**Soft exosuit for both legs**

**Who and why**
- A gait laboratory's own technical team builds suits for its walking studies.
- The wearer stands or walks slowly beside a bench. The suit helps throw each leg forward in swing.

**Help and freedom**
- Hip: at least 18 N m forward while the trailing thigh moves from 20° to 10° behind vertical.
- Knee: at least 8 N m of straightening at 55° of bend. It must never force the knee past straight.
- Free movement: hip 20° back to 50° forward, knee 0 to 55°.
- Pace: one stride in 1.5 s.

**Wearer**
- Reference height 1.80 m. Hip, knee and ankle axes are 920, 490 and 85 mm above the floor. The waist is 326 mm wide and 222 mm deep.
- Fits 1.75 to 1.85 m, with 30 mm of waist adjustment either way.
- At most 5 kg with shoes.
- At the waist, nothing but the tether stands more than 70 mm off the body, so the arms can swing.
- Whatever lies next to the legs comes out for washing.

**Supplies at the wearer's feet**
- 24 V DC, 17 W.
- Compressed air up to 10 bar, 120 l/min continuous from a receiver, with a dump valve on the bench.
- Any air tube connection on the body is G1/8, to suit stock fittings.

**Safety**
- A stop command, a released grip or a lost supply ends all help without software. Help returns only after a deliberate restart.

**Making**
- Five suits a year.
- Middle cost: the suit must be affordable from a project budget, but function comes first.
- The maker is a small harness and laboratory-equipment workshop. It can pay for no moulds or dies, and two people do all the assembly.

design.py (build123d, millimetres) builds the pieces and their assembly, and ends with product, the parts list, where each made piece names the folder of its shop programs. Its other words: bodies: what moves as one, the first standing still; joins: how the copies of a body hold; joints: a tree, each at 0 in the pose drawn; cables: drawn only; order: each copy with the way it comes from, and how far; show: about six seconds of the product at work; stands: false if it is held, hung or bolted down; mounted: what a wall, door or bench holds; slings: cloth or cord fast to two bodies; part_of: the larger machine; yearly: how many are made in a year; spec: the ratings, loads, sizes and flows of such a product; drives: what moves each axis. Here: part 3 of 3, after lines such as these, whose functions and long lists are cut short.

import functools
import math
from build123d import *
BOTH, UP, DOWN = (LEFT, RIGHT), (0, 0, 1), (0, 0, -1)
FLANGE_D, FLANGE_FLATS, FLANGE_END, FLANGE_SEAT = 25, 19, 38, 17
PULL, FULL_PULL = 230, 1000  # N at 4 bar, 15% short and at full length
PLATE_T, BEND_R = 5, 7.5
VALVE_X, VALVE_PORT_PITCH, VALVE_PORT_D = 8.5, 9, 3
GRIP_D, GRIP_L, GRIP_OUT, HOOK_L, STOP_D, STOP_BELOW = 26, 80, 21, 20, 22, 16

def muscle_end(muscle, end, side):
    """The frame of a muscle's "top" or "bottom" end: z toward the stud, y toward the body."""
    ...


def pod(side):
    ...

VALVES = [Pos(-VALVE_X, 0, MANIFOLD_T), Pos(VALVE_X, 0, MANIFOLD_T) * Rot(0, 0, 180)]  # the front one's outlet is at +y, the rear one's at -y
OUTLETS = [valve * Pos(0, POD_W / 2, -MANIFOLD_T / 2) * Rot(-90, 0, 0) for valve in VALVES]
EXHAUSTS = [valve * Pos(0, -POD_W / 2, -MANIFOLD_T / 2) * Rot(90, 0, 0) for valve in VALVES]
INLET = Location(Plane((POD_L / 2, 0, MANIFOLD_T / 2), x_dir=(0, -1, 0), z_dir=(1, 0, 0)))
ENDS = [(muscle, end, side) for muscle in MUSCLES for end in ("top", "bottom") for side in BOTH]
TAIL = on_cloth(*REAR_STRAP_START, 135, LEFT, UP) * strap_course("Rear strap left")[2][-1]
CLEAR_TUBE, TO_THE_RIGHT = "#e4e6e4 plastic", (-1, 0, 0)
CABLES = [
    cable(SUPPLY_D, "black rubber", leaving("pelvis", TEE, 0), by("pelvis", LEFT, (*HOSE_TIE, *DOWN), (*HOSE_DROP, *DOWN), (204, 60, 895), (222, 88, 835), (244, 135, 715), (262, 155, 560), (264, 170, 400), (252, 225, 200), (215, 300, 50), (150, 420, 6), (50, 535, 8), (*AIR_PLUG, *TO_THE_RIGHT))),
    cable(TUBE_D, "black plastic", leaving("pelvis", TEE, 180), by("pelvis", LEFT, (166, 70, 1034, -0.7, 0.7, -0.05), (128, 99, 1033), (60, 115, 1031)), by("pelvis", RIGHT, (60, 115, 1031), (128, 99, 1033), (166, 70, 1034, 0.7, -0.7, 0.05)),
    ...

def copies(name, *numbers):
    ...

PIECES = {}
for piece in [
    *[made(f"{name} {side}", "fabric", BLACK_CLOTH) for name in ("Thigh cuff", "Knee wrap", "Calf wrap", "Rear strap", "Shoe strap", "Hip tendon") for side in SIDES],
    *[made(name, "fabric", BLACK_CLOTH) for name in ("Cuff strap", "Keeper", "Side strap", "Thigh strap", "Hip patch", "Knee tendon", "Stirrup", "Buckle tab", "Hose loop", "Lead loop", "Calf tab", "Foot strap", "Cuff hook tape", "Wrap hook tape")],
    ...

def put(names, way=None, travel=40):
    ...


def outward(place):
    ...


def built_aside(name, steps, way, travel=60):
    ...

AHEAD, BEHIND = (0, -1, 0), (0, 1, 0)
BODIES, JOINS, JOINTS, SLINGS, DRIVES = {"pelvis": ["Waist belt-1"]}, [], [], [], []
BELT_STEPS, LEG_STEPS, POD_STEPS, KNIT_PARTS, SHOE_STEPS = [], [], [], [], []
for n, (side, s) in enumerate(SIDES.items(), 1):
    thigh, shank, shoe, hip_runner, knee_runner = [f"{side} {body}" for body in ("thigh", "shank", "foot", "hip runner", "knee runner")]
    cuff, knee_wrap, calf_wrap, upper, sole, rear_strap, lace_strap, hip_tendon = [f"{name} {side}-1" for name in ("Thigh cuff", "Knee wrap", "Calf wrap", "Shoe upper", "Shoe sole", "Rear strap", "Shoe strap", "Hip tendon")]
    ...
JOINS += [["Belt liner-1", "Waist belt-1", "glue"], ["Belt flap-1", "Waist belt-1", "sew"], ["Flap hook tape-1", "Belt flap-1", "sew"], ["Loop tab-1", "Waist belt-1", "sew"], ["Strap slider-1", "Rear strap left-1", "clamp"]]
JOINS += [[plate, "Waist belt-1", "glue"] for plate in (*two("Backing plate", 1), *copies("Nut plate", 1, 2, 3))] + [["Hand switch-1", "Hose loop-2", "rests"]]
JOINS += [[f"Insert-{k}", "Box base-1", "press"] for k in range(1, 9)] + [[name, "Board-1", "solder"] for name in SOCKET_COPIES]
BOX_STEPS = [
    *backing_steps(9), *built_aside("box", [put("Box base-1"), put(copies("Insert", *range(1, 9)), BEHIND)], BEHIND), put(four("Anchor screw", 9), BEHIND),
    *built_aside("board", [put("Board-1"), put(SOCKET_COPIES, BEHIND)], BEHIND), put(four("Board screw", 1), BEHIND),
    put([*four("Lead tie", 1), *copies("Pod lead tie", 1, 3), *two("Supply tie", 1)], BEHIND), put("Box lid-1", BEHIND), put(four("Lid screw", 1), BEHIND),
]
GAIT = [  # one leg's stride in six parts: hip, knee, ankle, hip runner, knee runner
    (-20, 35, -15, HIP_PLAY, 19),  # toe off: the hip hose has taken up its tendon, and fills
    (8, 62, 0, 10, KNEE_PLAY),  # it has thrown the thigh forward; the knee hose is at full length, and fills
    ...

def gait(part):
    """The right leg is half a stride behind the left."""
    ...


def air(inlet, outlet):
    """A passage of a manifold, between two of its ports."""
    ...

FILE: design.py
product = {
    "name": "Soft lower-limb exosuit with four air muscles",
    "yearly": 5,
    "pieces": PIECES,
    "bodies": BODIES,
    "joins": JOINS,
    "joints": JOINTS,
    "slings": SLINGS,
    "drives": DRIVES,
    "cables": CABLES,
    "order": [  # the harness is made up first, and the leggings are drawn through it last; liner and tapes are laid on by hand, and rivets and ties are closed in place
        put("Waist belt-1"), *built_aside("loop", [put("Belt loop-1"), put("Loop tab-1", "threaded")], AHEAD), put("Belt flap-1", "threaded"), put("Flap hook tape-1", "threaded"), *BELT_STEPS, *LEG_STEPS, *POD_STEPS, *BOX_STEPS,
        put("Belt liner-1", "wound"), put("Strap slider-1", Plane(TAIL).x_dir, 240), {"put": ["Hand switch-1", "Stop button-1"], "path": [[0, 0, HOOK_L - 4], [-40, 0, 0]]}, put(KNIT_PARTS, "threaded"), *SHOE_STEPS,
        put([*copies("Tube label", 1, 2), *copies("Cable tie", 1, 2, 3)], AHEAD), put("Hose tie-1", BEHIND, 15), put(["Line regulator-1", "Red plug-1", "Black plug-1"], TO_THE_RIGHT), put("Air coupling-1", TO_THE_RIGHT),
    ],
    "show": [{"move": gait(0), "seconds": 0.6}, *[{"move": gait(part), "seconds": 0.25, "steady": True} for part in range(1, 3 * len(GAIT) + 1)], {"move": {joint["name"]: 0 for joint in JOINTS}, "seconds": 0.6}],
    "stands": False,
    "mounted": ["Waist belt-1"],  # it is worn, and the wearer's pelvis holds the belt
    "part_of": "its wearer",
    "spec": {
        "grams": 3900,  # an estimate: 2.55 kg worn, 0.6 kg of valves and controller, 0.75 kg of shoes
        "volts": 24,
        "watts": 17,
        "mates": [[manifold, "G1/8"] for manifold in copies("Manifold", 1, 2)],
        "loads": [{"on": f"Bracket-{k}", "newtons": FULL_PULL, "way": list(-outward(muscle_end(*end))), "at": list((muscle_end(*end) * Pos(0, 0, FLANGE_END + PLATE_T)).position)} for k, end in enumerate(ENDS, 1)]
        + [{"on": "Stop button-1", "newtons": 200, "way": list(AHEAD)}] + [{"in": manifold, "bar": 6} for manifold in copies("Manifold", 1, 2)],
        "flows": [flow for side in BOTH for valve, outlet, exhaust in zip(VALVES, OUTLETS, EXHAUSTS) for flow in (
            air(pod(side) * INLET, pod(side) * valve), air(pod(side) * valve * Pos(0, VALVE_PORT_PITCH, 0), pod(side) * outlet), air(pod(side) * valve * Pos(0, -VALVE_PORT_PITCH, 0), pod(side) * exhaust))],
    },
}
